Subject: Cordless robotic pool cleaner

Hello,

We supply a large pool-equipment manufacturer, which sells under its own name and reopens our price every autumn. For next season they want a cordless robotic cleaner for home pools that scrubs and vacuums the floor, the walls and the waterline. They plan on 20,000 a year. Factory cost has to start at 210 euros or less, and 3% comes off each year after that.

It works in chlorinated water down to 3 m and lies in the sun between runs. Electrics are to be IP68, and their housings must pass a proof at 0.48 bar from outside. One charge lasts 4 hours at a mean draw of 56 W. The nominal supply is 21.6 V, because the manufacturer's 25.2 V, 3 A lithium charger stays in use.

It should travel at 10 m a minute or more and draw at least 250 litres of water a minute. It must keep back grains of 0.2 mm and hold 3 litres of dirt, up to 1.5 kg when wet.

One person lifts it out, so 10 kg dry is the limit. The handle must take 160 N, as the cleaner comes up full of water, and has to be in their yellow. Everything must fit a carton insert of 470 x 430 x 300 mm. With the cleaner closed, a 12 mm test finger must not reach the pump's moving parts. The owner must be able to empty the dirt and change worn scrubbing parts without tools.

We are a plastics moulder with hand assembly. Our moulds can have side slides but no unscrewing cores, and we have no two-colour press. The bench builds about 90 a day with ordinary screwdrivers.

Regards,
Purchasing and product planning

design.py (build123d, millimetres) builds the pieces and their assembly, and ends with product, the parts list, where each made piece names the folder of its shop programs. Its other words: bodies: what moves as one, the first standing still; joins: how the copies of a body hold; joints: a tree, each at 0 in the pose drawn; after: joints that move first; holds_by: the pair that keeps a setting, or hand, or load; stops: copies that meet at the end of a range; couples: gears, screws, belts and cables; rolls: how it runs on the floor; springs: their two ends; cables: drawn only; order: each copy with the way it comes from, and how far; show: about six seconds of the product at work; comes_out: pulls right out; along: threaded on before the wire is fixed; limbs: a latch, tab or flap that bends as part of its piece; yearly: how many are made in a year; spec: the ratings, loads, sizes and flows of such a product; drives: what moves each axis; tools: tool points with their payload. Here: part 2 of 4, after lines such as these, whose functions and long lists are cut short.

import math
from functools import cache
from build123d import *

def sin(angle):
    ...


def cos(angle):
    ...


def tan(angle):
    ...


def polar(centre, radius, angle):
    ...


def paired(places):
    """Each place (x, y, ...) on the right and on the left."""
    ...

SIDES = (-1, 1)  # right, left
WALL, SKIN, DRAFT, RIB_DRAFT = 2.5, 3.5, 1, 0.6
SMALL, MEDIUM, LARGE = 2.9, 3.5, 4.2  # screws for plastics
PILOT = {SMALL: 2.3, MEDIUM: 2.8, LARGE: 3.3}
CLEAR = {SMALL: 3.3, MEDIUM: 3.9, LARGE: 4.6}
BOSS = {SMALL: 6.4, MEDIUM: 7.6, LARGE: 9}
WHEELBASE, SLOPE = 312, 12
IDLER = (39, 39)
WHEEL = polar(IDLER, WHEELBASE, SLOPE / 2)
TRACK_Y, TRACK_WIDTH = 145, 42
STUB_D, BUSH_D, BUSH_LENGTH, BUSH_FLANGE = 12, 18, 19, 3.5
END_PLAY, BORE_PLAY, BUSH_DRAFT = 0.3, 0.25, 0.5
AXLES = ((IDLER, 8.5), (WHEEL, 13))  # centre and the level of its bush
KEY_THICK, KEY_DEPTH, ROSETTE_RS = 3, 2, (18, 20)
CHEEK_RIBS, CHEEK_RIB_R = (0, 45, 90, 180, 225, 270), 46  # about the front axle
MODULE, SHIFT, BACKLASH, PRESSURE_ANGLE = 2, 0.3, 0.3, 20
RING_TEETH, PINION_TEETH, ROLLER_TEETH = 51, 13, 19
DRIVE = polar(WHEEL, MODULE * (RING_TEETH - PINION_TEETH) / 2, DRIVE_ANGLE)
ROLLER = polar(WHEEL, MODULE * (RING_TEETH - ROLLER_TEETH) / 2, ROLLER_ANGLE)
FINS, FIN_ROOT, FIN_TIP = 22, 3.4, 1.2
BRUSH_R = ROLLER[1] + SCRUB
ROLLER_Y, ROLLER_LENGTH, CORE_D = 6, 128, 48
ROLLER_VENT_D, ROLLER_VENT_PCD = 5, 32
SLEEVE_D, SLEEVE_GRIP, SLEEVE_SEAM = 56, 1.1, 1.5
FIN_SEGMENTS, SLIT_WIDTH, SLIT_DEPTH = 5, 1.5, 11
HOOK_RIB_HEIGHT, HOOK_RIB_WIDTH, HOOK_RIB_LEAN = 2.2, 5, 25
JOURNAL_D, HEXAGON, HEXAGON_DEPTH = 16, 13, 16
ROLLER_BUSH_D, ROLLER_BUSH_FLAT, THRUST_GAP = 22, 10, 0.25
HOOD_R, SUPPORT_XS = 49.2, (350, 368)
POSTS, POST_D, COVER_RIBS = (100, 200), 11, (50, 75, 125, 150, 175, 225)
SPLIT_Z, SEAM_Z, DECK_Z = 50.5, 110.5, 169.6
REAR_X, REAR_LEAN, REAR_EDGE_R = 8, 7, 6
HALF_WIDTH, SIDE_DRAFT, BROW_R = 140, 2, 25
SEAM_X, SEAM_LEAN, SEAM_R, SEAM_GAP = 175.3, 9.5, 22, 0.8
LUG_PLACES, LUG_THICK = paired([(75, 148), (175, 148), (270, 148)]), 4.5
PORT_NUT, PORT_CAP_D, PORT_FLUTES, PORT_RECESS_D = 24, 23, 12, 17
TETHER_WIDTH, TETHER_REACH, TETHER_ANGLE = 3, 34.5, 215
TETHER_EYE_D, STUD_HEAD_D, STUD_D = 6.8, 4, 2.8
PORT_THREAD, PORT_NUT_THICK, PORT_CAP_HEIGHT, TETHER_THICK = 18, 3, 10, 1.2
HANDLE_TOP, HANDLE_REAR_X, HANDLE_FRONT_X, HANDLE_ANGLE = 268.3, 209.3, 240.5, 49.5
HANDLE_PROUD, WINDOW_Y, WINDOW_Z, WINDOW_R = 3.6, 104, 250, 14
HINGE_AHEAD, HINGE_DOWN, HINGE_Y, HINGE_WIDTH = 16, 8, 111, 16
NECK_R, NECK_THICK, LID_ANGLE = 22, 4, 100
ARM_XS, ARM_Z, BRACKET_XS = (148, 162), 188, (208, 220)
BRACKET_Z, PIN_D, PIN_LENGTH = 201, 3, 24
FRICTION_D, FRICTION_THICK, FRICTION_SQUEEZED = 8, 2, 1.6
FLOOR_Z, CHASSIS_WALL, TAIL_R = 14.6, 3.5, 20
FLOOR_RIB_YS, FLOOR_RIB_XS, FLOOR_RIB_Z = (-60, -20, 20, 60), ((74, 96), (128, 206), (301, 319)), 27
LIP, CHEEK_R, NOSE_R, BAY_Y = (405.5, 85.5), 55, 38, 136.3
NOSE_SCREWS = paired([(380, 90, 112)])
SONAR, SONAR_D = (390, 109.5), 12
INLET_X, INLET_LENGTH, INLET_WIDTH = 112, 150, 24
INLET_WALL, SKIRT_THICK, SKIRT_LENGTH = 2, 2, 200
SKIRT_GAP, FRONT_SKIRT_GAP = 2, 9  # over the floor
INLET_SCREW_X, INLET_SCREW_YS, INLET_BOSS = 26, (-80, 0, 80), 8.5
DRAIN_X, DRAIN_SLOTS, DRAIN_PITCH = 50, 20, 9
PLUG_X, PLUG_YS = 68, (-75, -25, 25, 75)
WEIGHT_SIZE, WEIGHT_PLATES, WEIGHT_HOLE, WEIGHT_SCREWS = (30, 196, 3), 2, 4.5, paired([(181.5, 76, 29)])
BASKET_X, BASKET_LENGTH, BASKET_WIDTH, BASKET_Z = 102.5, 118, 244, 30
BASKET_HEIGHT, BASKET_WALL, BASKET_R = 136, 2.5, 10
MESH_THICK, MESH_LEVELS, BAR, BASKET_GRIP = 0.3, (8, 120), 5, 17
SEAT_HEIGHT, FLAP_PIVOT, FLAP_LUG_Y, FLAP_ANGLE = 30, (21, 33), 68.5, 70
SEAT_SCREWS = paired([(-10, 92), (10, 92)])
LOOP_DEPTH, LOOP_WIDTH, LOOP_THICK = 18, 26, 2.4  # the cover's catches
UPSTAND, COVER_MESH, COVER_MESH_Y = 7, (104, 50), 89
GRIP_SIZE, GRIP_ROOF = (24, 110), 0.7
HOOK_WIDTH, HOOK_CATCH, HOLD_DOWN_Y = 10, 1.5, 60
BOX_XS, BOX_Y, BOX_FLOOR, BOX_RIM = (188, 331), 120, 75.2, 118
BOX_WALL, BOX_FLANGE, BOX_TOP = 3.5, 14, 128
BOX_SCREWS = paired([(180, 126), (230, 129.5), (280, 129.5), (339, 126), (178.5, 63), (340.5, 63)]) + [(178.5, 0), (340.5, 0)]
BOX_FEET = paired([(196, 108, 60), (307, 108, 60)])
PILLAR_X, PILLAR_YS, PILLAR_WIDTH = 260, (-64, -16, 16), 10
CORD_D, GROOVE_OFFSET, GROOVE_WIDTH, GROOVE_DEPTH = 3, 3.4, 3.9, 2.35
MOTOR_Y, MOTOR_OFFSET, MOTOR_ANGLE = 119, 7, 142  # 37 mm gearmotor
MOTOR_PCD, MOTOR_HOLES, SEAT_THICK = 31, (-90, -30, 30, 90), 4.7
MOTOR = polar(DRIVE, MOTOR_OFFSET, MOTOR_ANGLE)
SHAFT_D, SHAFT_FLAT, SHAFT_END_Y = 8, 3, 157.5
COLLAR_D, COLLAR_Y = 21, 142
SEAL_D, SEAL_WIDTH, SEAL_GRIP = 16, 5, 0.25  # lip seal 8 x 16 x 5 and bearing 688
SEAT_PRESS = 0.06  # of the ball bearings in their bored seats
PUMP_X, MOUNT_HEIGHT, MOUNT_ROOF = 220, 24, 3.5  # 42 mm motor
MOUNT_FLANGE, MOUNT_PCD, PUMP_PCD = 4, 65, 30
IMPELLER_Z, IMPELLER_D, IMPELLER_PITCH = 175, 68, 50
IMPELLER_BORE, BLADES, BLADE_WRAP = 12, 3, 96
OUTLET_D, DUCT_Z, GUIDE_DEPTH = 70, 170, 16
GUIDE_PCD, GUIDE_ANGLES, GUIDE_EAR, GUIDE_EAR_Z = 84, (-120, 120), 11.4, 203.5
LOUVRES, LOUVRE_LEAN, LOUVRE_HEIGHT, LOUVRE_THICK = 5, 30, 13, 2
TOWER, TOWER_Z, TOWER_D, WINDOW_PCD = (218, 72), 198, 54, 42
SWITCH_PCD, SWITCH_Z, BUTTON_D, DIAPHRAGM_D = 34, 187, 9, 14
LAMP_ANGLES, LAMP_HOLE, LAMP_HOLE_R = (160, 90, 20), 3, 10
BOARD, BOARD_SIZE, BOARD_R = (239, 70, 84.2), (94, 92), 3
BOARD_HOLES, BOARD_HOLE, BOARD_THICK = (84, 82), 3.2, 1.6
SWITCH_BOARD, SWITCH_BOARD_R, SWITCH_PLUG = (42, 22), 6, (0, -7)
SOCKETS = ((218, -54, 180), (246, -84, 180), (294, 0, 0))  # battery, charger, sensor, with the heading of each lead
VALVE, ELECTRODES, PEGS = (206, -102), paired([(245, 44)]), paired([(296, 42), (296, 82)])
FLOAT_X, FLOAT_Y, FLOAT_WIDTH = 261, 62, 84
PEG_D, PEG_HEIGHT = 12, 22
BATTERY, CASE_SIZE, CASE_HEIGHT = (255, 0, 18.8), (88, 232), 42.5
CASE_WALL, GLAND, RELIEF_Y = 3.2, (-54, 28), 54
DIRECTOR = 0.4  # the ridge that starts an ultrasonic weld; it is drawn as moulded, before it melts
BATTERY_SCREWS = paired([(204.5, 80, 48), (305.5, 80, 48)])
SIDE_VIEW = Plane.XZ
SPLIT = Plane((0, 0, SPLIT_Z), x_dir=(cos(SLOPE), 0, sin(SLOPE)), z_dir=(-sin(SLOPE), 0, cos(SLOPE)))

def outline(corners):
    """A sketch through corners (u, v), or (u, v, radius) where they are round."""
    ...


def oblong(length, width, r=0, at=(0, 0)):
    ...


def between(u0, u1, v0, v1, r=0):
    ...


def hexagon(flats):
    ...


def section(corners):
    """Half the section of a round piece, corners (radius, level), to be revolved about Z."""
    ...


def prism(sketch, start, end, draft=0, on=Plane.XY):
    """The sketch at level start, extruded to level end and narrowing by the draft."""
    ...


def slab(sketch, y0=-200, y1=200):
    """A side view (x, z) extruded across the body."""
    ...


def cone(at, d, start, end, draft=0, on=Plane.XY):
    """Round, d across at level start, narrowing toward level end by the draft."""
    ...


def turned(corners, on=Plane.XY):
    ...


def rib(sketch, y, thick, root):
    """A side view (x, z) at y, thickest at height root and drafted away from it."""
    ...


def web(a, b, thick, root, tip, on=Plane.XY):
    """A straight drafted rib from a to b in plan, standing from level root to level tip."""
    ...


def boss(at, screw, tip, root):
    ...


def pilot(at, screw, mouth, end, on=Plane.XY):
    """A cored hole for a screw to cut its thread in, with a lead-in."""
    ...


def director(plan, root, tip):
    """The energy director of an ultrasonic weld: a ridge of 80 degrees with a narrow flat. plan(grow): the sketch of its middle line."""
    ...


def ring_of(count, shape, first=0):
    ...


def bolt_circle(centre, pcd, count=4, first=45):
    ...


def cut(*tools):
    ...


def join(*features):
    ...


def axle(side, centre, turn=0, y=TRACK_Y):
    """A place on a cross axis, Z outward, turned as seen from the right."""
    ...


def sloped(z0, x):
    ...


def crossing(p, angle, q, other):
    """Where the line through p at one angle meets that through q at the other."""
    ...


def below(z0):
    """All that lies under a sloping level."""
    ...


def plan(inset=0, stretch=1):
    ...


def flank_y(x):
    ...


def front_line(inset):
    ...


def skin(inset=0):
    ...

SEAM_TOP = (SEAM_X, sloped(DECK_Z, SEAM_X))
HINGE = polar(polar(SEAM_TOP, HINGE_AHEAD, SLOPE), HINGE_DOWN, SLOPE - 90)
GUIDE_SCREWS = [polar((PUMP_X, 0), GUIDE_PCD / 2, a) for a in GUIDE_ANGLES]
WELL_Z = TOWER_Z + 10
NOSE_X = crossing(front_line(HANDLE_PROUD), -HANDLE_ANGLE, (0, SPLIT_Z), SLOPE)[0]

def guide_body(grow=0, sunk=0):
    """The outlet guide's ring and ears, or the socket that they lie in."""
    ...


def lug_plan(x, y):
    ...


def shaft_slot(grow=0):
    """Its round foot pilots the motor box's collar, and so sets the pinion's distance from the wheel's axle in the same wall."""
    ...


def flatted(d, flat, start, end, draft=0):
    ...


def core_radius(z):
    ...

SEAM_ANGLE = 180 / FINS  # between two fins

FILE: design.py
def core_keys(grow=0):
    """Two ribs that lean toward the brush's seam, under the second fin on each side of it."""
    def profile(z, side):
        hook, back = HOOK_RIB_WIDTH / 2 + grow - z * tan(DRAFT), -HOOK_RIB_WIDTH / 2 - grow + z * tan(RIB_DRAFT / 2)
        corners = ((-1, hook), (HOOK_RIB_HEIGHT + grow, hook), (HOOK_RIB_HEIGHT + grow, back), (-1, back))
        return Pos(0, 0, z) * outline([(core_radius(z) + h, -side * (v + h * tan(HOOK_RIB_LEAN))) for h, v in corners]).outer_wire()

    return [Rot(0, 0, SEAM_ANGLE * (1 + 3 * side)) * Solid.make_loft([profile(z, side) for z in (0, ROLLER_LENGTH)], ruled=True) for side in SIDES]


def make_roller_core():
    """A cup, open toward the robot's middle, with a socket for the gear's hexagon and holes that let it flood and drain."""
    end, floor = ROLLER_LENGTH, ROLLER_LENGTH - HEXAGON_DEPTH
    with BuildPart() as core:
        join(cone((0, 0), CORE_D, 0, end, RIB_DRAFT), *core_keys())
        cut(cone((0, 0), CORE_D - 2 * WALL, 0, end - WALL, RIB_DRAFT))
        join(prism(hexagon(HEXAGON + 5), end - 1, floor - WALL, RIB_DRAFT), boss((0, 0), LARGE, floor - 14, floor - 1))
        cut(prism(hexagon(HEXAGON + 0.3), end, floor, RIB_DRAFT), pilot((0, 0), LARGE, floor, floor - 12))
        cut(*[cone(p, ROLLER_VENT_D, end - WALL, end) for p in bolt_circle((0, 0), ROLLER_VENT_PCD)])
    return core.part


HUB_BEARING = (12, 21, 5)  # bearing 6801


def make_roller_hub():
    """Closes the core and carries the inner bearing in a blind seat; the ridge on its flange welds it in."""
    r, seat, wide = CORE_D / 2 - WALL - 0.02, (HUB_BEARING[1] - SEAT_PRESS) / 2, HUB_BEARING[2]
    with BuildPart() as hub:
        revolve(section([(seat + 0.5, -2), (CORE_D / 2, -2), (CORE_D / 2, -DIRECTOR), (r, -DIRECTOR), (r - 0.1, 8.5), (r - 0.6, 9), (r - 2, 9), (r - 2.2, 0.4),
                         (seat + 2.6, 0.4), (seat + 2.5, wide + 1.6, 2), (0, wide + 1.6), (0, wide - 0.4),
                         (8.5, wide - 0.4), (8.6, wide - 2), (seat, wide - 2), (seat, -1.5)]), Axis.Z)
        join(director(lambda grow: Face(Wire.make_circle((CORE_D - WALL) / 2 + grow)), -DIRECTOR, 0))
        cut(*[cone(p, ROLLER_VENT_D, -2, 1) for p in bolt_circle((0, 0), ROLLER_VENT_PCD)])
    return hub.part


def brush_slits():
    length = ROLLER_LENGTH - 1
    return [cone((0, 0), 2 * BRUSH_R + 4, z - SLIT_WIDTH / 2, z + SLIT_WIDTH / 2) - cone((0, 0), 2 * (BRUSH_R - SLIT_DEPTH), z - 1, z + 1)
            for z in (length * k / FIN_SEGMENTS for k in range(1, FIN_SEGMENTS))]


def make_brush():
    length, hub = ROLLER_LENGTH - 1, SLEEVE_D / 2
    fin = outline([(hub - 0.5, -FIN_ROOT / 2), (BRUSH_R, -FIN_TIP / 2), (BRUSH_R, FIN_TIP / 2), (hub - 0.5, FIN_ROOT / 2)])
    with BuildPart() as brush:
        Cylinder(hub, length, align=(Align.CENTER, Align.CENTER, Align.MIN))
        with PolarLocations(0, FINS):
            add(prism(fin, 0, length))
        # Slits part the fins into fingers. The sleeve is open along a seam and is stretched round the core from one hooked rib to the other,
        # so that the owner peels it off and wraps on a new one from below
        cut(*brush_slits(), cone((0, 0), CORE_D - SLEEVE_GRIP, 0, length, RIB_DRAFT), *core_keys(0.1))
        cut(Rot(0, 0, SEAM_ANGLE) * prism(between(0, hub + 1, -SLEEVE_SEAM / 2, SLEEVE_SEAM / 2), 0, length))
    return brush.part


SUPPORT_SEAT = ROLLER[1] + HOOD_R + CHASSIS_WALL + 0.4


def make_roller_support():
    """Hangs between the rollers; X and Y as seen from the right, about their axis."""
    xs, half = [x - ROLLER[0] for x in SUPPORT_XS], ROLLER_Y - 2
    with BuildPart() as support:
        plate = outline([(-11, -22, 10), (15, -22, 10), (xs[1] + 13, 60), (xs[0] - 14, 60)]) & Face(Wire.make_circle(HOOD_R))
        join(prism(plate, 0, 1.6), prism(plate, 0, -1.6))
        for side in SIDES:
            add(turned([(0, 0), (7.2, 0), (7.2, side * half), (5.99, side * half), (5.99, side * (half + 5.5)), (5.4, side * (half + 6)),
                        (0, side * (half + 6))]))
            # A ring runs close to the hub's face, and keeps sand and hair from the bearing's seal
            add(turned([(10.4, 0), (12.4, 0), (12.3, side * (half - 0.4)), (10.5, side * (half - 0.4))]))
        join(*[cone((x, 0), BOSS[MEDIUM], -55, -32.5, DRAFT, on=SIDE_VIEW) & cone((0, 0), 2 * HOOD_R, -10, 10) for x in xs])
        cut(*[cone((0, 0), 7, 0, side * 20, -RIB_DRAFT) for side in SIDES], *[cone((x, 0), PILOT[MEDIUM] + 0.2, -55, -35, RIB_DRAFT, SIDE_VIEW) for x in xs])
    return support.part


# Chassis

def hood(radius):
    """The room under the arch over the brushes."""
    arc = [polar(ROLLER, radius, a) for a in (180 - DRAFT, 100, 25)]
    foot = (arc[0][0] - arc[0][1] * tan(DRAFT), 0)
    return slab(Face(Wire([Edge.make_three_point_arc(*arc),
                           *Wire.make_polygon([arc[2], (440, arc[2][1]), (440, 0), foot, arc[0]], close=False).edges()])), -220, 220)


def nose_corner(inset=0):
    return crossing((LIP[0] - inset, LIP[1]), 90 + DRAFT, (0, SPLIT_Z - inset / cos(SLOPE)), SLOPE)


def tail_corners(inset):
    top = crossing((REAR_X, 0), 90 - REAR_LEAN, (0, SPLIT_Z), SLOPE)
    return [polar((top[0] + inset, top[1]), 3 * bool(inset), 90 + DRAFT),
            (top[0] + inset + (top[1] - FLOOR_Z) * tan(DRAFT), FLOOR_Z + inset, TAIL_R - inset)]


@cache
def chassis_room(inset=CHASSIS_WALL):
    side = outline([*tail_corners(inset), (430, FLOOR_Z + inset), (430, 150)])
    walls = prism(plan(inset - 0.2 - 10 * tan(0.7), 1 / cos(SLOPE)), 10, -130, 0.7, SPLIT)
    return (slab(side) & walls) - hood(HOOD_R + inset)


def tower(at, screw, seat):
    """A hollow post that rises from the floor, for a screw from below: its outside and its hollow."""
    d = 2 * screw + 1
    return cone(at, d + 4.4, seat, FLOOR_Z + 1, -DRAFT), cone(at, d, seat - CHASSIS_WALL, FLOOR_Z - 1, -DRAFT)


def towers():
    return [(p, LARGE, p[2]) for p in BOX_FEET] + [(p, MEDIUM, p[2]) for p in BATTERY_SCREWS]


INLET_SCREWS = [(INLET_X + side * INLET_SCREW_X, y) for side in SIDES for y in INLET_SCREW_YS]
INLET_SEAT = FLOOR_Z + INLET_BOSS + WALL
SEAL_THICK, SEAL_SQUEEZED = 6, 3.8
SEAL_INSIDE, SEAL_OUTSIDE = (INLET_WIDTH + 5, INLET_LENGTH + 5, 5.5), (INLET_WIDTH + 17, INLET_LENGTH + 17, 11.5)


def stub(level, rosette):
    """A short axle on a ribbed drum, which reaches out to the bush's flange and spreads a knock over the wall; four keys hold the bush."""
    root = HALF_WIDTH - 9 - TRACK_Y
    with BuildPart() as stub:
        add(cone((0, 0), STUB_D - 0.1, level + BUSH_LENGTH - 0.5, root, -BUSH_DRAFT))
        chamfer(stub.edges().sort_by(Axis.Z)[-1], 0.5)
        with PolarLocations(0, 4):
            add(prism(between(0, 9.5, -KEY_THICK / 2, KEY_THICK / 2), level + KEY_DEPTH - 0.2, root, -RIB_DRAFT))
            add(web((0, 0), (rosette - 1, 0), KEY_THICK, root, level))
        with PolarLocations(0, 4, 45):
            add(web((0, 0), (rosette - 1, 0), 2.6, root, -1))
        add(cone((0, 0), 2 * rosette, level, root, -RIB_DRAFT) - cone((0, 0), 2 * rosette - 4.4, level, root, RIB_DRAFT))
    return stub.part


def make_chassis():
    outside = outline([*tail_corners(0), (LIP[0] - (LIP[1] - FLOOR_Z) * tan(DRAFT), FLOOR_Z, CHEEK_R), LIP, (*nose_corner(), NOSE_R)])
    floor, inside = FLOOR_Z + CHASSIS_WALL, chassis_room(CHASSIS_WALL / 2)
    posts = [polar(IDLER, x, SLOPE / 2) for x in POSTS]
    with BuildPart() as chassis:
        add(slab(outside) & prism(plan(), 0, 200))
        # Stub axles, the roller's bearing seats, sockets of the covers, a rail and the shell's screw lugs
        for side in SIDES:
            gear_room = axle(side, ROLLER) * cone((0, 0), MODULE * (ROLLER_TEETH + 3.3), -0.6, AXLES[1][1] + 3, -RIB_DRAFT)
            join(*[axle(side, centre, 45) * stub(level, r) - gear_room for (centre, level), r in zip(AXLES, ROSETTE_RS)],
                 axle(side, ROLLER) * cone((0, 0), ROLLER_BUSH_D + 5, -2, -7, -DRAFT))
            join(*[axle(side, WHEEL, a) * web((ROSETTE_RS[1] - 1, 0), (CHEEK_RIB_R, 0), 2.6, -7, -0.6) for a in CHEEK_RIBS])
            join(*[axle(side, p) * cone((0, 0), POST_D + 5, 12, -8, -DRAFT) for p in posts])
            join(*[axle(side, (0, 0)) * web((a[0], -side * a[1]), (b[0], -side * b[1]), 2, -12, -1)
                   for a, b in (((48, FLOOR_Z + 3), (300, FLOOR_Z + 3)), *(((x, FLOOR_Z + 3), (x, z)) for x, z in posts))])
        join(*[prism(lug_plan(x, y), sloped(SPLIT_Z, x) - 22, sloped(SPLIT_Z, x) + 2) & below(SPLIT_Z)
               & prism(outline([(0, 200), (0, sloped(SPLIT_Z, x) - 40), (y * 1.1, sloped(SPLIT_Z, x) - 12), (y * 1.1, 200)]), 0, 400, on=Plane.YZ)
               for x, y in LUG_PLACES])
        cut(chassis_room(), hood(HOOD_R) & prism(oblong(900, 2 * BAY_Y - 0.4), 110, -5, -RIB_DRAFT))
        # Inside: towers, the inlet's curb, bosses, pads under the battery, guides of the basket and ribs
        join(*[tower(*t)[0] for t in towers()],
             prism(oblong(INLET_WIDTH + 11.5, INLET_LENGTH + 11.5, 8.7, (INLET_X, 0)), floor - 1, BASKET_Z - SEAL_SQUEEZED, DRAFT))
        join(*[cone(p, BOSS[MEDIUM] + 5, INLET_SEAT, floor - 1, -DRAFT) for p in INLET_SCREWS], *[boss(p, MEDIUM, p[2], floor - 1) for p in WEIGHT_SCREWS])
        join(*[boss(p, MEDIUM, p[2], 90) & inside for p in NOSE_SCREWS], *[cone((x, 0), 9, SUPPORT_SEAT, 90, -DRAFT) & inside for x in SUPPORT_XS])
        join(*[web((BATTERY[0] - 36, y), (BATTERY[0] + 36, y), 3, floor - 1, BATTERY[2]) for y in (-100, -40, 40, 100)])
        join(*basket_guides(), *[web((x0, y), (x1, y), 2.1, floor - 1, FLOOR_RIB_Z) & inside for x0, x1 in FLOOR_RIB_XS for y in FLOOR_RIB_YS])
        join(*[web((30, side * 126), (319, side * 126), 2.1, floor - 1, FLOOR_RIB_Z) & inside for side in SIDES])
        cut(*[tower(*t)[1] for t in towers()], *[cone(p, CLEAR[screw], seat - 4, seat + 1) for p, screw, seat in towers()],
            *[cone((x, 0), CLEAR[MEDIUM], 90, 105) for x in SUPPORT_XS])
        cut(prism(oblong(INLET_WIDTH + 4.5, INLET_LENGTH + 4.5, 5.2, (INLET_X, 0)), FLOOR_Z, BASKET_Z, -RIB_DRAFT),
            shaft_slot() - slab(between(0, 400, 0, 200), -130, 130))
        cut(*[cone(p, BOSS[MEDIUM] + 0.4, INLET_SEAT - WALL, FLOOR_Z - 1, -DRAFT) for p in INLET_SCREWS],
            *[cone(p, CLEAR[MEDIUM], FLOOR_Z, INLET_SEAT) for p in INLET_SCREWS], *[pilot(p, MEDIUM, p[2], floor) for p in WEIGHT_SCREWS],
            *[pilot(p, MEDIUM, p[2], p[2] - 11.5) for p in NOSE_SCREWS])
        for x, y in LUG_PLACES:
            top, out = sloped(SPLIT_Z, x), math.copysign(1, y)
            cut(pilot((x, y), MEDIUM, top + 0.3, top - 11.5),
                prism(between(x - 2.6, x + 2.6, out * flank_y(x), y - out * 3.6, 1), top + 2, top - 12, DRAFT))
        for side in SIDES:
            cut(*[axle(side, centre) * (pilot((0, 0), LARGE, level + 8, flank_y(centre[0]) - TRACK_Y - 1)
                                        + cone((0, 0), CLEAR[LARGE] + 0.2, level + 8.1, level + BUSH_LENGTH, -RIB_DRAFT)) for centre, level in AXLES])
            cut(axle(side, ROLLER) * flatted(ROLLER_BUSH_D, ROLLER_BUSH_FLAT, -12, -2))
            cut(*[axle(side, p) * turned([(0, -5), (3.5, -5), (3.6, HALF_WIDTH - TRACK_Y + 8), (POST_D / 2 + 0.15, HALF_WIDTH - TRACK_Y + 8),
                                          (POST_D / 2 + 0.3, 11.4), (POST_D / 2 + 0.9, 12), (0, 12)]) for p in posts])
        # Drain grille, and holes for its flap's plugs
        with Locations((DRAIN_X, 0, 0)), GridLocations(0, DRAIN_PITCH, 1, DRAIN_SLOTS):
            cut(prism(oblong(18, 5, 2), FLOOR_Z, floor, -2))
        cut(*[cone((PLUG_X, y), 4.2, FLOOR_Z, floor) for y in PLUG_YS])
    return chassis.part


def basket_foot(size):
    return size / 2 - BASKET_HEIGHT * tan(DRAFT)


def basket_guides():
    """Stepped ribs on which the basket stands; their ramps bring it home from 12 aside."""
    step = lambda half, back: outline([(half - 8, FLOOR_Z + 1), (half + back + 1, FLOOR_Z + 1), (half + back, BASKET_Z + 32), (half + 13, BASKET_Z + 32),
                                       (half + 0.5, BASKET_Z + 10), (half + 0.3, BASKET_Z), (half - 7.5, BASKET_Z)])
    ends = [rib(step(basket_foot(BASKET_LENGTH), 14.5), y, 2.6, FLOOR_Z) for y in (-102, 102)]
    flanks = [rib(step(basket_foot(BASKET_WIDTH), 22), y, 2.6, FLOOR_Z) for y in (-35, 35)]
    guides = [g for r in ends for g in ring_of(2, r)] + [g for r in flanks for g in ring_of(2, r, 90)]
    return [Pos(BASKET_X, 0) * g & chassis_room(CHASSIS_WALL / 2) for g in guides]


SONAR_FACE = Plane((SONAR[0], 0, SONAR[1]), x_dir=(0, 1, 0), z_dir=(cos(DRAFT), 0, sin(DRAFT)))


def nose_skin(inset=0):
    side = outline([(NOSE_X - 6, 70), (LIP[0] - inset + (LIP[1] - 70) * tan(DRAFT), 70), (*nose_corner(inset), NOSE_R - inset),
                    (NOSE_X - 6, sloped(SPLIT_Z - inset / cos(SLOPE), NOSE_X - 6))])
    scoop = prism(between(SONAR[0] - inset + 9.5 * tan(DRAFT), 430, -13 - inset, 13 + inset, 4 + inset), SONAR[1] - 9.5 - inset * 0.8, 140, -DRAFT)
    return slab(side, -BAY_Y, BAY_Y) - scoop


def nose_hollows():
    return [cone(p, 8.4, p[2] + WALL, 140, -3) for p in NOSE_SCREWS]


def make_nose():
    """Closes the body over the brushes and carries the wall sensor."""
    inside = nose_skin(SKIN / 2)
    with BuildPart() as nose:
        add(nose_skin())
        cut(nose_skin(SKIN))
        join(*[cone(p, 12.4, p[2], 140, -3) & inside for p in NOSE_SCREWS])
        join(*[web((372, y), (410, y), 2.2, 130, 80) & inside for y in (-125, -45, 45, 125)])
        cut(hood(HOOD_R + CHASSIS_WALL), slab(between(300, NOSE_X - 4, 0, 200)), slab(between(400, 430, 0, LIP[1] + 3.5)))
        cut(*nose_hollows(), *[cone(p, CLEAR[MEDIUM], p[2] - 1, p[2] + 4) for p in NOSE_SCREWS], cone((0, 0), SONAR_D + 0.2, -5, 1, on=SONAR_FACE))
    return nose.part


def make_inlet_channel():
    """The suction slot. Its flange holds the skirts and is the hull's skid: smooth, bevelled, and screwed from inside.
    Z is measured from the chassis's underside."""
    low, top = -SKIRT_THICK - WALL, BASKET_Z + 10 - FLOOR_Z
    holes = [(x - INLET_X, y) for x, y in INLET_SCREWS]
    with BuildPart() as channel:
        add(prism(oblong(2 * INLET_SCREW_X + 11, SKIRT_LENGTH, 4), -SKIRT_THICK, low, DRAFT))
        chamfer(channel.edges().group_by(Axis.Z)[0], 1.3)
        join(prism(oblong(INLET_WIDTH + 2 * INLET_WALL, INLET_LENGTH + 2 * INLET_WALL, 5), -SKIRT_THICK, top, RIB_DRAFT),
             *[boss(p, MEDIUM, INLET_BOSS, -SKIRT_THICK) for p in holes])
        cut(prism(oblong(INLET_WIDTH, INLET_LENGTH, 3), low, top, RIB_DRAFT), prism(oblong(INLET_WIDTH + 4, INLET_LENGTH + 4, 5), low, low + 2.2, 45))
        cut(*[pilot(p, MEDIUM, INLET_BOSS, low + 1.7) for p in holes])
    return channel.part


def skirt_strip(gap):
    """A row of fingers that end so far over the floor; X is measured from the screws."""
    with BuildPart() as skirt:
        add(slab(outline([(-6.5, 0), (8.4, 0, 1.5), (8.2, gap - FLOOR_Z), (7, gap - FLOOR_Z), (6.4, -SKIRT_THICK, 0.5), (-6.5, -SKIRT_THICK)]),
                 -SKIRT_LENGTH / 2, SKIRT_LENGTH / 2))
        cut(*[cone((0, y), BOSS[MEDIUM] + 0.4, -3, 1) for y in INLET_SCREW_YS])
        with GridLocations(0, SKIRT_LENGTH / 10, 1, 9):
            cut(prism(between(5, 10, -0.8, 0.8), -3, -FLOOR_Z))
    return skirt.part


def make_skirt():
    """Behind the slot: it stops the dirt there, and keeps the suction near the floor."""
    return skirt_strip(SKIRT_GAP)


def make_front_skirt():
    """Ahead of the slot: short, so that pebbles, seeds and twigs pass under it."""
    return skirt_strip(FRONT_SKIRT_GAP)


DRAIN_FLAP = (-32, 6, DRAIN_SLOTS * DRAIN_PITCH + 8, 1.5)


def make_drain_flap():
    """Hangs under the grille by four pulled-through plugs; X is measured from them."""
    x0, x1, length, thick = DRAIN_FLAP
    with BuildPart() as flap:
        add(prism(between(x0, x1, -length / 2, length / 2, 4), 0, -thick))
        with Locations(*[(0, y) for y in PLUG_YS]):
            add(turned([(0, 0), (2, 0), (2, CHASSIS_WALL), (2.8, CHASSIS_WALL), (2.8, CHASSIS_WALL + 0.6), (1.2, CHASSIS_WALL + 4),
                        (0, CHASSIS_WALL + 4)]))
    return flap.part


def make_trim_weight():
    with BuildPart() as weight:
        extrude(oblong(*WEIGHT_SIZE[:2], 4), WEIGHT_SIZE[2])
        cut(*[cone((0, y), WEIGHT_HOLE, -1, 9) for _, y, _ in WEIGHT_SCREWS])
    return weight.part


# Lid hinges, about their pins

CHEEK_Y = HINGE_WIDTH / 2 + 0.4


def make_hinge_arm():
    """A swan neck that reaches under the deck; its shank meets the deck's edge when the lid is open."""
    foot, half, out, inner = ARM_Z - HINGE[1], NECK_THICK / 2, NECK_R + NECK_THICK / 2, NECK_R - NECK_THICK / 2
    edge = Vector(crossing((SEAM_X + SEAM_GAP / 2, SEAM_TOP[1]), 90 - SEAM_LEAN, (0, DECK_Z - SKIN / cos(SLOPE)), SLOPE)) - Vector(HINGE)
    shank = math.degrees(math.atan2(edge.Y, edge.X) % math.tau + math.asin((half + 0.03) / edge.length)) + LID_ANGLE
    heel, on_shank = ARM_XS[0] - 5 - HINGE[0], lambda r, v: polar((0, 0), r, shank + math.degrees(math.asin(v / r)))
    with BuildPart() as arm:
        with BuildSketch(mode=Mode.PRIVATE) as neck:
            with BuildLine():
                Polyline((-math.sqrt(inner**2 - foot**2), foot), (heel, foot), (heel, foot - NECK_THICK),
                         knee := (-math.sqrt(out**2 - (foot - NECK_THICK) ** 2), foot - NECK_THICK))
                RadiusArc(knee, on_shank(out, half), -out)
                Polyline(on_shank(out, half), on_shank(3, half), on_shank(3, -half), on_shank(inner, -half))
                RadiusArc(on_shank(inner, -half), (-math.sqrt(inner**2 - foot**2), foot), inner)
            make_face()
            Circle(4)
        join(*[prism(neck.face(), 0, side * HINGE_WIDTH / 2, RIB_DRAFT) for side in SIDES])
        # The eye is narrowed for the two friction washers
        cut(*[cone((0, 0), FRICTION_D + 0.8, side * (CHEEK_Y - FRICTION_SQUEEZED), side * HINGE_WIDTH) for side in SIDES])
        cut(*[cone((0, 0), PIN_D + 0.2, 0, side * HINGE_WIDTH, -RIB_DRAFT) for side in SIDES],
            *[cone((x - HINGE[0], 0), CLEAR[MEDIUM], 0, 30, on=SIDE_VIEW) for x in ARM_XS])
    return arm.part


def make_hinge_bracket():
    top, cheek, end = BRACKET_Z - HINGE[1], (CHEEK_Y + PIN_LENGTH / 2) / 2, BRACKET_XS[1] - HINGE[0] + 5
    with BuildPart() as bracket:
        add(prism(between(FRICTION_D / 2 + 1, end, -cheek, cheek), top, top - 3))
        side = outline([(-4.5, top - 3), (end, top - 3), (end - 0.5, 2, 1), (-4.3, 4, 3.5)])
        join(*[rib(side, s * cheek, PIN_LENGTH / 2 - CHEEK_Y, top - 3) for s in SIDES])
        cut(cone((0, 0), PIN_D - 0.08, -20, 20, on=SIDE_VIEW), *[cone((x - HINGE[0], 0), CLEAR[MEDIUM], -9, 9) for x in BRACKET_XS])
    return bracket.part


# Basket, about the middle of its underside

def basket_skin(inset=0):
    return prism(oblong(BASKET_LENGTH - 2 * inset, BASKET_WIDTH - 2 * inset, BASKET_R - inset), BASKET_HEIGHT, inset, DRAFT)


def basket_walls():
    """The inner face of each wall, Z outward and Y up it, and its flat width."""
    walls = []
    for turn, depth, width in ((0, BASKET_LENGTH, BASKET_WIDTH), (180, BASKET_LENGTH, BASKET_WIDTH), (90, BASKET_WIDTH, BASKET_LENGTH),
                               (270, BASKET_WIDTH, BASKET_LENGTH)):
        face = Plane((basket_foot(depth) - BASKET_WALL, 0, 0), x_dir=(0, 1, 0), z_dir=(cos(DRAFT), 0, -sin(DRAFT)))
        walls.append((Rot(0, 0, turn) * Location(face), width - 2 * BASKET_R - 2))
    return walls


def mesh_panel(width):
    with BuildPart() as panel:
        extrude(between(-width / 2, width / 2, *MESH_LEVELS, 3), MESH_THICK)
    return panel.part


def make_long_mesh():
    return mesh_panel(basket_walls()[0][1])


def make_short_mesh():
    return mesh_panel(basket_walls()[2][1])


LOOP_Y, HOOK_Z = BASKET_WIDTH / 2 + BASKET_WALL + 0.3, BASKET_HEIGHT - LOOP_DEPTH + 0.3
FLANGE_Z = BASKET_HEIGHT - UPSTAND - BASKET_WALL


def cover_plan():
    return oblong(BASKET_LENGTH + 2 * BASKET_WALL, BASKET_WIDTH + 2 * BASKET_WALL, BASKET_R + BASKET_WALL)

def make_basket():
    with BuildPart() as basket:
        # Over its flange the wall stands up into the cover's grooves
        add(basket_skin() & prism(oblong(400, 400), 0, FLANGE_Z))
        join(prism(cover_plan(), FLANGE_Z, FLANGE_Z + BASKET_WALL),
             prism(oblong(BASKET_LENGTH, BASKET_WIDTH, BASKET_R), FLANGE_Z + BASKET_WALL, BASKET_HEIGHT, DRAFT))
        cut(basket_skin(BASKET_WALL))
        for place, width in basket_walls():
            columns, height = round(width / 52), MESH_LEVELS[1] - MESH_LEVELS[0]
            step = ((width - BAR) / columns, (height - BAR) / 2)
            with Locations(place), Locations((0, sum(MESH_LEVELS) / 2)), GridLocations(*step, columns, 2):
                cut(prism(oblong(step[0] - BAR, step[1] - BAR, 3), -1, BASKET_WALL + 1, -3))
            cut(place * prism(between(-width / 2, width / 2, *MESH_LEVELS, 3), -1, MESH_THICK))
        # Hooks for the cover's loops, and the inlet
        root, tip = BASKET_WIDTH / 2 - 1, LOOP_Y + HOOK_CATCH
        hook = slab(outline([(root, HOOK_Z - 1), (tip, HOOK_Z - 1), (tip, HOOK_Z + 1), (root, HOOK_Z + 8)]))
        for side in SIDES:
            cheek = between(side * (HOOK_WIDTH / 2 - 2), side * HOOK_WIDTH / 2, HOOK_Z, HOOK_Z + 9)
            join(*ring_of(2, hook & prism(cheek, root, tip + 1, RIB_DRAFT, Plane.YZ), 90))
        with Locations((INLET_X - BASKET_X, 0)):
            cut(prism(oblong(INLET_WIDTH + 5, INLET_LENGTH + 5, 5.5), -1, 4), *[cone(p, CLEAR[SMALL], -1, 4) for p in SEAT_SCREWS])
    return basket.part


def make_cover_mesh():
    with BuildPart() as panel:
        extrude(oblong(*COVER_MESH, 3), MESH_THICK)
    return panel.part


def basket_grip():
    """A bar of T section, under whose lips the fingers hook; the cover falls away from it to both sides."""
    lip, edge, web_half = GRIP_SIZE[0] / 2, BASKET_LENGTH / 2 + BASKET_WALL, BASKET_WALL / 2
    half = [(edge, BASKET_WALL - 1), (edge, BASKET_WALL), (web_half, BASKET_WALL + GRIP_ROOF, 1), (web_half, BASKET_GRIP - 2.7, 1),
            (lip, BASKET_GRIP - 2.4, 0.8), (lip, BASKET_GRIP, 1.2)]
    return slab(outline(half + [(-u, *rest) for u, *rest in half[::-1]])) & prism(oblong(400, GRIP_SIZE[1]), 0, BASKET_GRIP + 1, DRAFT)


def loop_slots():
    half = HOOK_WIDTH / 2 + 1
    return ring_of(2, prism(between(LOOP_Y - 0.1, LOOP_Y + 10, -half, half), -LOOP_DEPTH, BASKET_WALL + 1, -RIB_DRAFT), 90)


def make_basket_cover():
    with BuildPart() as cover:
        join(prism(cover_plan(), 0, BASKET_WALL), basket_grip())
        # Each long wall of the basket is held between two skirts, so that the water can't bow it out from under the cover
        inner, outer = BASKET_LENGTH / 2 - BASKET_WALL - 0.3, BASKET_LENGTH / 2 + 0.1
        skirts = [[(inner, 0), (inner - 0.1, -4.5), (inner - 0.9, -6), (inner - 1.6, -6), (inner - 1.7, 0)],
                  [(outer, 0), (outer + 0.1, -4), (outer + 1.4, -6), (outer + 2.2, -6), (outer + 2.3, 0)]]
        join(*[piece for side in skirts for piece in ring_of(2, slab(outline(side)) & prism(oblong(400, 216), 0, -6, DRAFT))])
        # Two mesh windows let the air out as it sinks; ribs, and two loops that a finger pulls off the basket's hooks
        for side in SIDES:
            with Locations((0, side * COVER_MESH_Y)):
                cut(prism(oblong(*COVER_MESH, 3), 0, MESH_THICK))
                with GridLocations((COVER_MESH[0] - BAR) / 2, 0, 2, 1):
                    cut(prism(oblong((COVER_MESH[0] - 3 * BAR) / 2, COVER_MESH[1] - 2 * BAR, 3), 0, BASKET_WALL, -3))
        join(*[web((-inner + 1, y), (inner - 1, y), 1.4, 0, -5) for y in (-HOLD_DOWN_Y, -20, 20, HOLD_DOWN_Y)])
        strap = lambda start: between(start, LOOP_Y + LOOP_THICK, -LOOP_WIDTH / 2, LOOP_WIDTH / 2)
        join(*ring_of(2, prism(strap(LOOP_Y - 1), 0, BASKET_WALL) + prism(strap(LOOP_Y), 0, -LOOP_DEPTH - 6, RIB_DRAFT), 90))
        cut(*loop_slots())
    return cover.part


def make_basket_seal():
    """Soft sponge, 20 kPa at a quarter squeezed, stuck on the chassis's curb; the shut lid presses the basket onto it with 30 N.
    It is drawn at its free thickness, into both."""
    with BuildPart() as seal:
        extrude(oblong(*SEAL_OUTSIDE), SEAL_THICK)
        extrude(oblong(*SEAL_INSIDE), SEAL_THICK, mode=Mode.SUBTRACT)
    return seal.part


EAR_Y, EAR_THICK = INLET_LENGTH / 2 + 9.5, 4
SEAT_FACE = INLET_WIDTH / 2 + 4.5
TAIL_LENGTH, TAIL_TIP, TAIL_TAPER = 12, 2, 8
TAIL_ROOM = FLAP_PIVOT[0] - SEAT_FACE + (FLAP_PIVOT[1] - TAIL_LENGTH) * tan(RIB_DRAFT) - TAIL_TIP - 0.03
TAIL_ANGLE = FLAP_ANGLE - 90 - math.degrees(math.asin(TAIL_ROOM / TAIL_LENGTH))
KEEPER_Y, KEEPER_THICK, KEEPER_REACH, KEEPER_HEIGHT = FLAP_LUG_Y + 4, 1.7, 8, 28.5


def make_flap_seat():
    """The chimney in the basket, whose rim the flap shuts."""
    with BuildPart() as seat:
        join(prism(between(-20, 27, -98, 98, 5), 0, 2), prism(oblong(2 * SEAT_FACE, INLET_LENGTH + 9, 7.5), 0, SEAT_HEIGHT, RIB_DRAFT))
        join(*[boss(p, SMALL, 9, 1) for p in SEAT_SCREWS])
        ear = outline([(4, 1), (26.5, 1), (25.5, FLAP_PIVOT[1] + 4.5, 4), (10, FLAP_PIVOT[1] + 4.5, 4)])
        join(*[rib(ear, side * EAR_Y, EAR_THICK, 0) for side in SIDES])
        # A rib keeps the spring's leg on the chimney's flat face, and its coil beside the flap's lug
        join(web((SEAT_FACE - 1.5, -KEEPER_Y), (SEAT_FACE + KEEPER_REACH, -KEEPER_Y), KEEPER_THICK, 1, KEEPER_HEIGHT))
        cut(prism(oblong(INLET_WIDTH + 5, INLET_LENGTH + 5, 5.5), 0, SEAT_HEIGHT, RIB_DRAFT))
        cut(cone(FLAP_PIVOT, PIN_D - 0.08, -100, 100, on=SIDE_VIEW), *[pilot(p, SMALL, 0, 9.5) for p in SEAT_SCREWS])
    return seat.part


def make_inlet_flap():
    """About its pin. The tails of its lugs meet the chimney when it is open."""
    low, apex = SEAT_HEIGHT - FLAP_PIVOT[1], polar((0, 0), TAIL_LENGTH + TAIL_TIP / sin(TAIL_TAPER), TAIL_ANGLE)
    with BuildPart() as flap:
        add(prism(between(-FLAP_PIVOT[0] - SEAT_FACE - 0.5, -4.4, 2.4 - EAR_Y, EAR_Y - 2.4, 4), low, low + 2))
        heel, knee = crossing(apex, TAIL_ANGLE + TAIL_TAPER, (0, low + 0.3), 0), crossing(apex, TAIL_ANGLE - TAIL_TAPER, (0, 4), 0)
        lug = outline([(-32, low + 0.3), heel, (*apex, TAIL_TIP), (*knee, 3), (-31.5, 4, 1.5)])
        join(*[rib(lug, side * FLAP_LUG_Y, 3, low + 1) for side in SIDES],
             *[web((x, -FLAP_LUG_Y), (x, FLAP_LUG_Y), 1.5, low + 1, 3.5) for x in (-28, -20, -12)])
        cut(cone((0, 0), PIN_D + 0.25, -100, 100, on=SIDE_VIEW))
    return flap.part


# Motor box

def box_plan(grow, r=None):
    return between(BOX_XS[0] - grow, BOX_XS[1] + grow, -BOX_Y - grow, BOX_Y + grow, grow + 1.5 if r is None else r)


@cache
def box_room(grow=0):
    floor, lean = BOX_FLOOR - grow, (BOX_RIM - BOX_FLOOR) * tan(DRAFT)
    side = outline([(BOX_XS[0] - grow, BOX_RIM), (BOX_XS[0] - grow + lean, floor, 2 + grow), (BOX_XS[1] + grow - lean, floor, 19.6 + grow),
                    (BOX_XS[1] + grow, BOX_RIM)])
    room = (slab(side) & prism(oblong(900, 2 * (BOX_Y + grow)), BOX_RIM, 50, DRAFT)).solid()
    return room.fillet(0.6 + grow, [e for e in room.edges() if abs(e.center().Y) > 100 and e.center().Z < BOX_RIM - 0.1])


def motor_pad(radius):
    return outline([(MOTOR[0] - radius, MOTOR[1] - radius, radius - 0.5), (MOTOR[0] + radius, MOTOR[1] - radius, radius - 0.5),
                    (MOTOR[0] + radius, BOX_RIM - 2), (MOTOR[0] - radius, BOX_RIM - 2)])


MOTOR_SCREWS = [polar(MOTOR, MOTOR_PCD / 2, MOTOR_ANGLE + a) for a in MOTOR_HOLES]
BOARD_SCREWS = paired([(BOARD[0] + s * BOARD_HOLES[0] / 2, BOARD_HOLES[1] / 2) for s in SIDES])
BOARD_SCREWS = [(x, y + BOARD[1]) for x, y in BOARD_SCREWS]
BEARING_Y, SHAFT_SEAT_D = COLLAR_Y - 0.5 - 2 * SEAL_WIDTH, SEAL_D - SEAT_PRESS
FLANGE_THICK = 4.4


def make_motor_box():
    under, bottom = BOX_RIM - FLANGE_THICK, BOX_FLOOR - BOX_WALL
    with BuildPart() as box:
        join(box_room(BOX_WALL), prism(box_plan(BOX_FLANGE, 12), BOX_RIM, under, DRAFT),
             *[boss(p, MEDIUM, BOX_RIM - 12, under + 1) for p in BOX_SCREWS])
        join(*[boss(p, LARGE, p[2], bottom + 1) for p in BOX_FEET], web((250, -116), (250, 116), 2, bottom + 1, bottom - 6))
        join(*[web((BOX_XS[0] + 1, y), (308, y), 2, bottom + 1, bottom - 6) for y in (-80, -40, 0, 40, 80)])
        for side in SIDES:
            join(slab(motor_pad(19.4), side * BOX_Y, side * (MOTOR_Y + SEAT_THICK)),
                 axle(side, DRIVE, y=0) * cone((0, 0), COLLAR_D, COLLAR_Y, BOX_Y, -0.5))
        # Each gearmotor sits on four lands, square to its shaft
        cut(box_room() - [slab(between(x - 2.6, x + 2.6, 60, z + 3.5), side * MOTOR_Y, side * 130) for x, z in MOTOR_SCREWS for side in SIDES])
        join(*[boss(p, SMALL, BOARD[2], BOX_FLOOR - 1) for p in BOARD_SCREWS])
        # Pillars carry the lid against the water's pressure, so that the pump stays upright; ribs keep the floor flat under the board
        join(*[Pos(PILLAR_X, y) * fin for y in PILLAR_YS
               for fin in ring_of(4, web((-1, 0), (PILLAR_WIDTH / 2, 0), 2.6, BOX_FLOOR - 0.5, BOX_RIM))])
        join(*[web((BOX_XS[0] - 1, y), (BOARD[0] + BOARD_SIZE[0] / 2 + 4, y), 2, BOX_FLOOR - 1, BOARD[2] - 2.5) for y in (48, 70, 92)])
        # Gasket groove; stepped bores for the gearbox's pilot, the bearing and the lip seal
        cut(prism(box_plan(GROOVE_OFFSET + GROOVE_WIDTH / 2), BOX_RIM, BOX_RIM - GROOVE_DEPTH) - prism(box_plan(GROOVE_OFFSET - GROOVE_WIDTH / 2),
            BOX_RIM, BOX_RIM - GROOVE_DEPTH))
        bore = turned([(0, MOTOR_Y - 1), (6.1, MOTOR_Y - 1), (6.25, BEARING_Y), (SHAFT_SEAT_D / 2, BEARING_Y),
                       (SHAFT_SEAT_D / 2, COLLAR_Y - 0.5), (SEAL_D / 2 + 0.4, COLLAR_Y), (0, COLLAR_Y)])
        for side in SIDES:
            cut(axle(side, DRIVE, y=0) * bore, *[axle(side, p, y=0) * cone((0, 0), 3.3, MOTOR_Y - 1, MOTOR_Y + 6) for p in MOTOR_SCREWS])
        cut(*[pilot(p, MEDIUM, BOX_RIM, BOX_RIM - 10) for p in BOX_SCREWS], *[pilot(p, LARGE, p[2], p[2] + 12) for p in BOX_FEET],
            *[pilot(p, SMALL, BOARD[2], BOARD[2] - 9) for p in BOARD_SCREWS])
    return box.part


def make_box_gasket():
    path = box_plan(GROOVE_OFFSET).moved(Pos(-sum(BOX_XS) / 2, 0)).outer_wire()
    with BuildPart() as gasket:
        sweep(Plane(path @ 0, z_dir=path % 0) * Face(Wire.make_circle(CORD_D / 2)), path)
    return gasket.part


MOUNT_SCREWS = bolt_circle((PUMP_X, 0), MOUNT_PCD)
WINDOW_SCREWS = bolt_circle(TOWER, WINDOW_PCD)
SWITCH_SCREWS = bolt_circle(TOWER, SWITCH_PCD, 2, 0)
LID_FLANGE = 4


def box_lid_skin(inset=0):
    """The raised panel, with the button's tower and the floats' pegs."""
    panel = prism(box_plan(BOX_WALL - inset, 5 - inset), BOX_RIM - inset, BOX_TOP - inset, DRAFT)
    pegs = [cone(p, PEG_D - 1.4 * inset, BOX_TOP + PEG_HEIGHT - inset * 0.7, BOX_TOP - 4, -DRAFT) for p in PEGS]
    return panel + [cone(TOWER, TOWER_D - 2 * inset, TOWER_Z - inset, BOX_TOP - 4, -DRAFT), *pegs]


def make_box_lid():
    under = BOX_TOP - BOX_WALL
    with BuildPart() as lid:
        join(box_lid_skin(), prism(box_plan(BOX_FLANGE, 12), BOX_RIM, BOX_RIM + LID_FLANGE, DRAFT))
        cut(box_lid_skin(BOX_WALL))
        # Ribs that cross over the box's pillars, blind bosses, and four pilots that centre it
        join(*[web((x, -BOX_Y - 1), (x, BOX_Y + 1), 2, under + 1, BOX_RIM) for x in (PILLAR_X, 280)],
             *[web((PILLAR_X - PILLAR_WIDTH / 2, y), (BOX_XS[1] + 1, y), 2, under + 1, BOX_RIM) for y in (*PILLAR_YS, 64, 90)],
             *[web((BOX_XS[0] - 1, y), (BOX_XS[1] + 1, y), 2, under + 1, BOX_RIM) for y in (-34, 34)])
        for p, way in (((235, 8 - BOX_Y), -90), ((235, BOX_Y - 8), 90), ((BOX_XS[0] + 8, -80), 180), ((BOX_XS[1] - 8, 0), 0)):
            join(web(p, polar(p, 9, way), 2, under + 1, BOX_RIM), web(p, polar(p, 7.7, way), 2, under + 1, BOX_RIM - 2.5))
        join(*[boss(p, MEDIUM, BOX_TOP - 12, under + 1) for p in MOUNT_SCREWS], *[boss(p, SMALL, SWITCH_Z, TOWER_Z - 1) for p in SWITCH_SCREWS])
        join(*[cone(p, 7, SWITCH_Z + 2, TOWER_Z - 1, -RIB_DRAFT) for p in WINDOW_SCREWS])
        cut(cone((PUMP_X, 0), 43.4, under - 1, BOX_TOP + 1), cone(TOWER, DIAPHRAGM_D, TOWER_Z - 4, TOWER_Z + 1),
            *[cone(polar(TOWER, LAMP_HOLE_R, a), LAMP_HOLE, TOWER_Z - 4, TOWER_Z + 1) for a in LAMP_ANGLES],
            *[cone(p, CLEAR[MEDIUM], BOX_RIM, BOX_RIM + LID_FLANGE + 1, -DRAFT) for p in BOX_SCREWS])
        cut(*[cone(p, 12.3, under - 1, BOX_TOP + 1) for p in SOCKETS], cone(VALVE, 8.3, under - 1, BOX_TOP + 1),
            *[cone(p, 4.3, under - 1, BOX_TOP + 1) for p in ELECTRODES])
        cut(*[pilot(p, MEDIUM, BOX_TOP, BOX_TOP - 10) for p in MOUNT_SCREWS], *[pilot(p, SMALL, TOWER_Z, TOWER_Z - 7) for p in WINDOW_SCREWS],
            *[pilot(p, SMALL, SWITCH_Z, SWITCH_Z + 9) for p in SWITCH_SCREWS])
    return lid.part


MOUNT_RING = (52, 2, 1.55)  # O-ring's bore and cord, and the depth of its groove
MOUNT_R = MOUNT_PCD / 2 + 4
PUMP_FACE = MOUNT_HEIGHT - MOUNT_ROOF
PUMP_SEALS = MOUNT_HEIGHT + 0.5


def make_pump_mount():
    ring, seal, top = MOUNT_RING[0] / 2 + MOUNT_RING[1] / 2, SEAL_D / 2 + 0.03, PUMP_SEALS + 2 * SEAL_WIDTH + 0.5
    with BuildPart() as mount:
        revolve(section([(21.8, 0), (ring - 1.35, 0), (ring - 1.35, MOUNT_RING[2]), (ring + 1.35, MOUNT_RING[2]), (ring + 1.35, 0), (MOUNT_R, 0),
                         (MOUNT_R - 0.1, MOUNT_FLANGE), (24.8, MOUNT_FLANGE, 1),
                         (24.4, MOUNT_HEIGHT, 3), (11, MOUNT_HEIGHT), (10.8, top), (seal + 0.5, top), (seal, top - 0.5), (seal - 0.1, PUMP_SEALS),
                         (5, PUMP_SEALS), (5, PUMP_FACE + 2.2),
                         (8.1, PUMP_FACE + 2.2), (8.15, PUMP_FACE), (21.4, PUMP_FACE)]), Axis.Z)
        cut(*[cone(p, CLEAR[MEDIUM], 0, MOUNT_FLANGE, -DRAFT) for p in bolt_circle((0, 0), MOUNT_PCD)],
            *[cone(p, 3.3, PUMP_FACE, MOUNT_HEIGHT, -DRAFT) for p in bolt_circle((0, 0), PUMP_PCD, first=0)])
    return mount.part


BLADE_THICK, IMPELLER_HUB_D = 2.2, 15


def blade_sweep(r0, r1, low, high, first=0, last=BLADE_WRAP):
    """A radial section carried up the blade's left-hand helix: turning anticlockwise, seen from above, the blade lifts the water."""
    cuts = [Location((0, 0, a * IMPELLER_PITCH / 360), -a) * section([(r0, low), (r1, low), (r1, high), (r0, high)]).outer_wire()
            for a in (first + (last - first) * k / 8 for k in range(9))]
    return Solid.make_loft(cuts)


def make_impeller():
    top = BLADE_WRAP * IMPELLER_PITCH / 360 + BLADE_THICK
    petal = outline([(0, 0), (*polar((0, 0), 38, 8 - BLADE_WRAP), 9), polar((0, 0), 52, -BLADE_WRAP / 2), (*polar((0, 0), 38, -8), 9)])
    with BuildPart() as impeller:
        # The hub is drafted upward, and downward under each blade
        root = cone((0, 0), IMPELLER_HUB_D + 0.6, 0, top, -RIB_DRAFT) & blade_sweep(5, 12, -20, BLADE_THICK / 2)
        join(cone((0, 0), IMPELLER_HUB_D, 0, top, RIB_DRAFT), *ring_of(BLADES, root),
             *ring_of(BLADES, blade_sweep(5, IMPELLER_D / 2, 0, BLADE_THICK) & prism(petal, -1, 20)))
        cut(flatted(SHAFT_D + 0.1, SHAFT_FLAT + 0.05, IMPELLER_BORE, 0, -RIB_DRAFT), cone((0, 0), 4.4, 0, top),
            cone((0, 0), 9, IMPELLER_BORE + WALL, top))
    return impeller.part


def louvres():
    """The corners of each louvre in the side view: lower rear, lower front, upper front, upper rear."""
    pitch, lean, half = OUTLET_D / (LOUVRES + 1), LOUVRE_HEIGHT * tan(LOUVRE_LEAN) / 2, LOUVRE_THICK / 2
    places = [(x, sloped(DECK_Z, x - lean - half)) for x in (PUMP_X + pitch * (k - (LOUVRES - 1) / 2) for k in range(LOUVRES))]
    return [[(x + lean - half, z - LOUVRE_HEIGHT), (x + lean + half, z - LOUVRE_HEIGHT), (x - lean + half, z), (x - lean - half, z)]
            for x, z in places]


def under_louvres():
    """The room that is open from below; the walls are drafted downward in it, and upward in the rest."""
    zigzag = [p for corners in louvres() for p in (corners[3], corners[1])]
    rear, front = ([(x, sloped(DECK_Z - GUIDE_DEPTH, x)) for x in xs] for xs in ((170, zigzag[0][0] - 1), (zigzag[-1][0] + 1, 270)))
    return slab(outline([(170, 140), *rear, *zigzag, *front, (270, 140)]))


def guide_wells():
    return [cone(p, 7.2, GUIDE_EAR_Z + WALL, 220, -DRAFT) for p in GUIDE_SCREWS]


def make_outlet_guide():
    """Finger guard, flush with the deck; two screws free it, and the impeller under it. Its louvres throw the jet back, past the handle,
    so that it also pushes the robot on."""
    low, top = 190, 228
    r, centre, lower = OUTLET_D / 2, (PUMP_X, 0), under_louvres()
    spine = lambda root, tip: web((PUMP_X - r - 1, 0), (PUMP_X + r + 1, 0), 2.4, root, tip)
    with BuildPart() as guide:
        add(guide_body())
        cut(cone(centre, OUTLET_D - 0.6, top, low, -RIB_DRAFT) & lower, cone(centre, OUTLET_D - 0.4, low, top, -RIB_DRAFT) - lower)
        join(*[slab(outline(corners)) & cone(centre, OUTLET_D + 2, low, top) for corners in louvres()])
        join((spine(top, low) & lower) + (spine(low, top) - lower) - below(DECK_Z - GUIDE_DEPTH))
        add(skin(), mode=Mode.INTERSECT)
        cut(*guide_wells(), *[cone(p, CLEAR[MEDIUM], GUIDE_EAR_Z - 1, GUIDE_EAR_Z + WALL + 1) for p in GUIDE_SCREWS])
    return guide.part


KEYPAD = (33, 2, 1.6)  # across, thick, squeezed
BUTTON_Z, SWITCH_HEIGHT, SWITCH_GAP, WINDOW_THICK = TOWER_Z - (KEYPAD[1] - KEYPAD[2]) / 2, 5, 0.5, 3.6


def make_button():
    """Seals the tower; the lamps shine through it. The diaphragm is small and stiff: 3 m of water press it with 3 N, and it switches at 9."""
    r, plunger, top, rests = BUTTON_D / 2, SWITCH_Z + SWITCH_HEIGHT + SWITCH_GAP - BUTTON_Z, WELL_Z + 2.5 - TOWER_Z, TOWER_Z - BUTTON_Z
    with BuildPart() as button:
        revolve(section([(0, plunger), (2, plunger), (3, rests), (12.3, rests), (12.5, 0), (KEYPAD[0] / 2, 0), (KEYPAD[0] / 2, KEYPAD[1]),
                         (12.6, KEYPAD[1]), (12, rests + 1.2), (r, rests + 1.2), (r - 0.2, top, 1.5), (0, top)]), Axis.Z)
    return button.part


def make_light_window():
    top, r = WELL_Z - TOWER_Z, KEYPAD[0] / 2 + 0.8
    with BuildPart() as window:
        revolve(section([(r, 0), (26, 0), (25.9, WINDOW_THICK), (15.2, WINDOW_THICK), (15, top, 1), (BUTTON_D / 2 + 0.4, top),
                         (BUTTON_D / 2 + 0.4, top - 2.4), (12.5, top - 2.4), (12.7, KEYPAD[2]), (r, KEYPAD[2])]), Axis.Z)
        cut(*[cone(p, CLEAR[SMALL], 0, WINDOW_THICK, -DRAFT) for p in bolt_circle((0, 0), WINDOW_PCD)])
    return window.part


def make_main_board():
    with BuildPart() as board:
        extrude(oblong(*BOARD_SIZE, BOARD_R), BOARD_THICK)
        with GridLocations(*BOARD_HOLES, 2, 2):
            Hole(BOARD_HOLE / 2)
    return board.part


def make_switch_board():
    with BuildPart() as board:
        extrude(oblong(*SWITCH_BOARD, SWITCH_BOARD_R), BOARD_THICK)
        with GridLocations(SWITCH_PCD, 0, 2, 1):
            Hole(BOARD_HOLE / 2)
    return board.part


def make_float():
    """Closed-cell foam under the shell's brow; about its rear lower edge."""
    slope = front_line(HANDLE_PROUD + SKIN + 1.5)
    slope = (slope[0] - FLOAT_X, slope[1] - BOX_TOP)
    side = outline([(0, 0), (72, 0), (*crossing((72, 0), 92, slope, -HANDLE_ANGLE), 4), (*crossing((0, 0), 88, slope, -HANDLE_ANGLE), 8)])
    with BuildPart() as block:
        add(slab(side) & prism(oblong(300, FLOAT_WIDTH), 0, 120, 2))
        cut(*[cone((x - FLOAT_X, y - FLOAT_Y), PEG_D + 0.4, 0, PEG_HEIGHT + 1, DRAFT) for x, y in PEGS if y > 0])
    return block.part


# Battery block, about the middle of its underside

GLAND_FACE = Plane((-CASE_SIZE[0] / 2 + (CASE_HEIGHT - GLAND[1]) * tan(DRAFT), GLAND[0], GLAND[1]), x_dir=(0, 1, 0),
                   z_dir=(-cos(DRAFT), 0, -sin(DRAFT)))
RELIEF_FACE = Plane(GLAND_FACE.origin + Vector(0, RELIEF_Y - GLAND[0], 0), GLAND_FACE.x_dir, GLAND_FACE.z_dir)
PACK_X = 5.5  # the lead's cores turn in the room behind the cells


def case_skin(inset=0):
    case = prism(case_rim(inset), CASE_HEIGHT, inset, DRAFT)
    return case.fillet(4 - inset, case.edges().group_by(Axis.Z)[0])


def case_rim(inset):
    return oblong(CASE_SIZE[0] - 2 * inset, CASE_SIZE[1] - 2 * inset, 6 - inset)


def make_battery_case():
    with BuildPart() as case:
        add(case_skin())
        cut(case_skin(CASE_WALL), cone((0, 0), 12.3, -4, 1, on=GLAND_FACE), cone((0, 0), 8.3, -4, 1, on=RELIEF_FACE))
    return case.part


def make_battery_lid():
    """Welded on by the ridge that runs all round; its tongue centres it, and its bosses carry the block."""
    ears = [(x - BATTERY[0], y, z - BATTERY[2] - CASE_HEIGHT - DIRECTOR) for x, y, z in BATTERY_SCREWS]
    with BuildPart() as lid:
        join(prism(oblong(*CASE_SIZE, 6), 0, CASE_WALL, DRAFT),
             *[prism(oblong(2 * abs(ears[0][0]) + 10, 12, 4, (0, y)), 0, CASE_WALL, DRAFT) for _, y, _ in ears[:2]])
        tongue = [prism(case_rim(d), 0, -2.2) for d in (CASE_WALL + 0.15, CASE_WALL + 1.5)]
        join(tongue[0] - tongue[1], director(lambda grow: case_rim(CASE_WALL / 2 - grow), 0, -DIRECTOR))
        join(*[boss(p, MEDIUM, p[2], 1) for p in ears])
        cut(*[pilot(p, MEDIUM, p[2], -1) for p in ears])
    return lid.part


# Tether of the charging port's cap, about the socket's axis

def make_tether():
    """A ring that is stretched over the socket and an eye that swivels on the cap's stud, joined by a loop."""
    high, t = PORT_CAP_HEIGHT + 2 * TETHER_THICK, TETHER_THICK
    with BuildPart() as tether:
        loop = lambda d: outline([(2 - d, d), (TETHER_REACH - d, d, 6 - d), (TETHER_REACH - d, high - d, 6 - d), (2 - d, high - d)])
        join(slab(loop(0) - loop(t), -TETHER_WIDTH / 2, TETHER_WIDTH / 2), cone((0, 0), PORT_CAP_D - 0.5, 0, t),
             cone((0, 0), TETHER_EYE_D, high - t, high))
        cut(cone((0, 0), PORT_THREAD - 0.8, 0, t), cone((0, 0), STUD_D + 0.2, high - t, high))
    return tether.part


# Bought pieces

def cross_recess(d, top):
    return turned([(0, top - 0.55 * d), (0.5 * d, top), (0, top)]) & (prism(oblong(d, d / 5), 0, top) + prism(oblong(d / 5, d), 0, top))


def make_tapping_screw(d, length):
    top = 0.83 * d
    with BuildPart() as screw:
        revolve(section([(0, -length), (0.1 * d, -length), (d / 2, 0.8 * d - length), (d / 2, 0), (0.95 * d, 0), (0.95 * d, 0.48 * d),
                         (0.62 * d, top), (0, top)]), Axis.Z)
        cut(cross_recess(d, top))
    return screw.part


def make_pan_screw(d, length):
    head, top = {3: (5.6, 2.4), 4: (8, 3.1)}[d]
    with BuildPart() as screw:
        revolve(section([(0, -length), (0.39 * d, -length), (d / 2, 0.12 * d - length), (d / 2, 0), (head / 2, 0), (head / 2, 0.45 * top),
                         (0.31 * head, top), (0, top)]), Axis.Z)
        cut(cross_recess(d, top))
    return screw.part


def make_ring(bore, d, thick):
    with BuildPart() as ring:
        revolve(section([(bore / 2, 0), (d / 2, 0), (d / 2, thick), (bore / 2, thick)]), Axis.Z)
    return ring.part


def make_nut(bore, flats, thick):
    corner = flats / 2 / cos(30)
    with BuildPart() as nut:
        extrude(hexagon(flats), thick)
        revolve(section([(bore / 2, 0), (corner + 0.1, 0), (corner + 0.1, thick - 0.7), (flats / 2, thick), (bore / 2, thick)]), Axis.Z,
                mode=Mode.INTERSECT)
    return nut.part


def make_lock_nut():
    """M4, with a nylon insert."""
    with BuildPart() as nut:
        join(make_nut(4, 7, 3.2), turned([(2, 3.2), (3.3, 3.2), (2.8, 5), (2, 5)]))
    return nut.part


def make_pin(length):
    """The knurl at its end is drawn at the shank's size."""
    with BuildPart() as pin:
        Cylinder(PIN_D / 2, length, align=(Align.CENTER, Align.CENTER, Align.MIN))
        chamfer(pin.edges().filter_by(GeomType.CIRCLE), 0.3)
    return pin.part
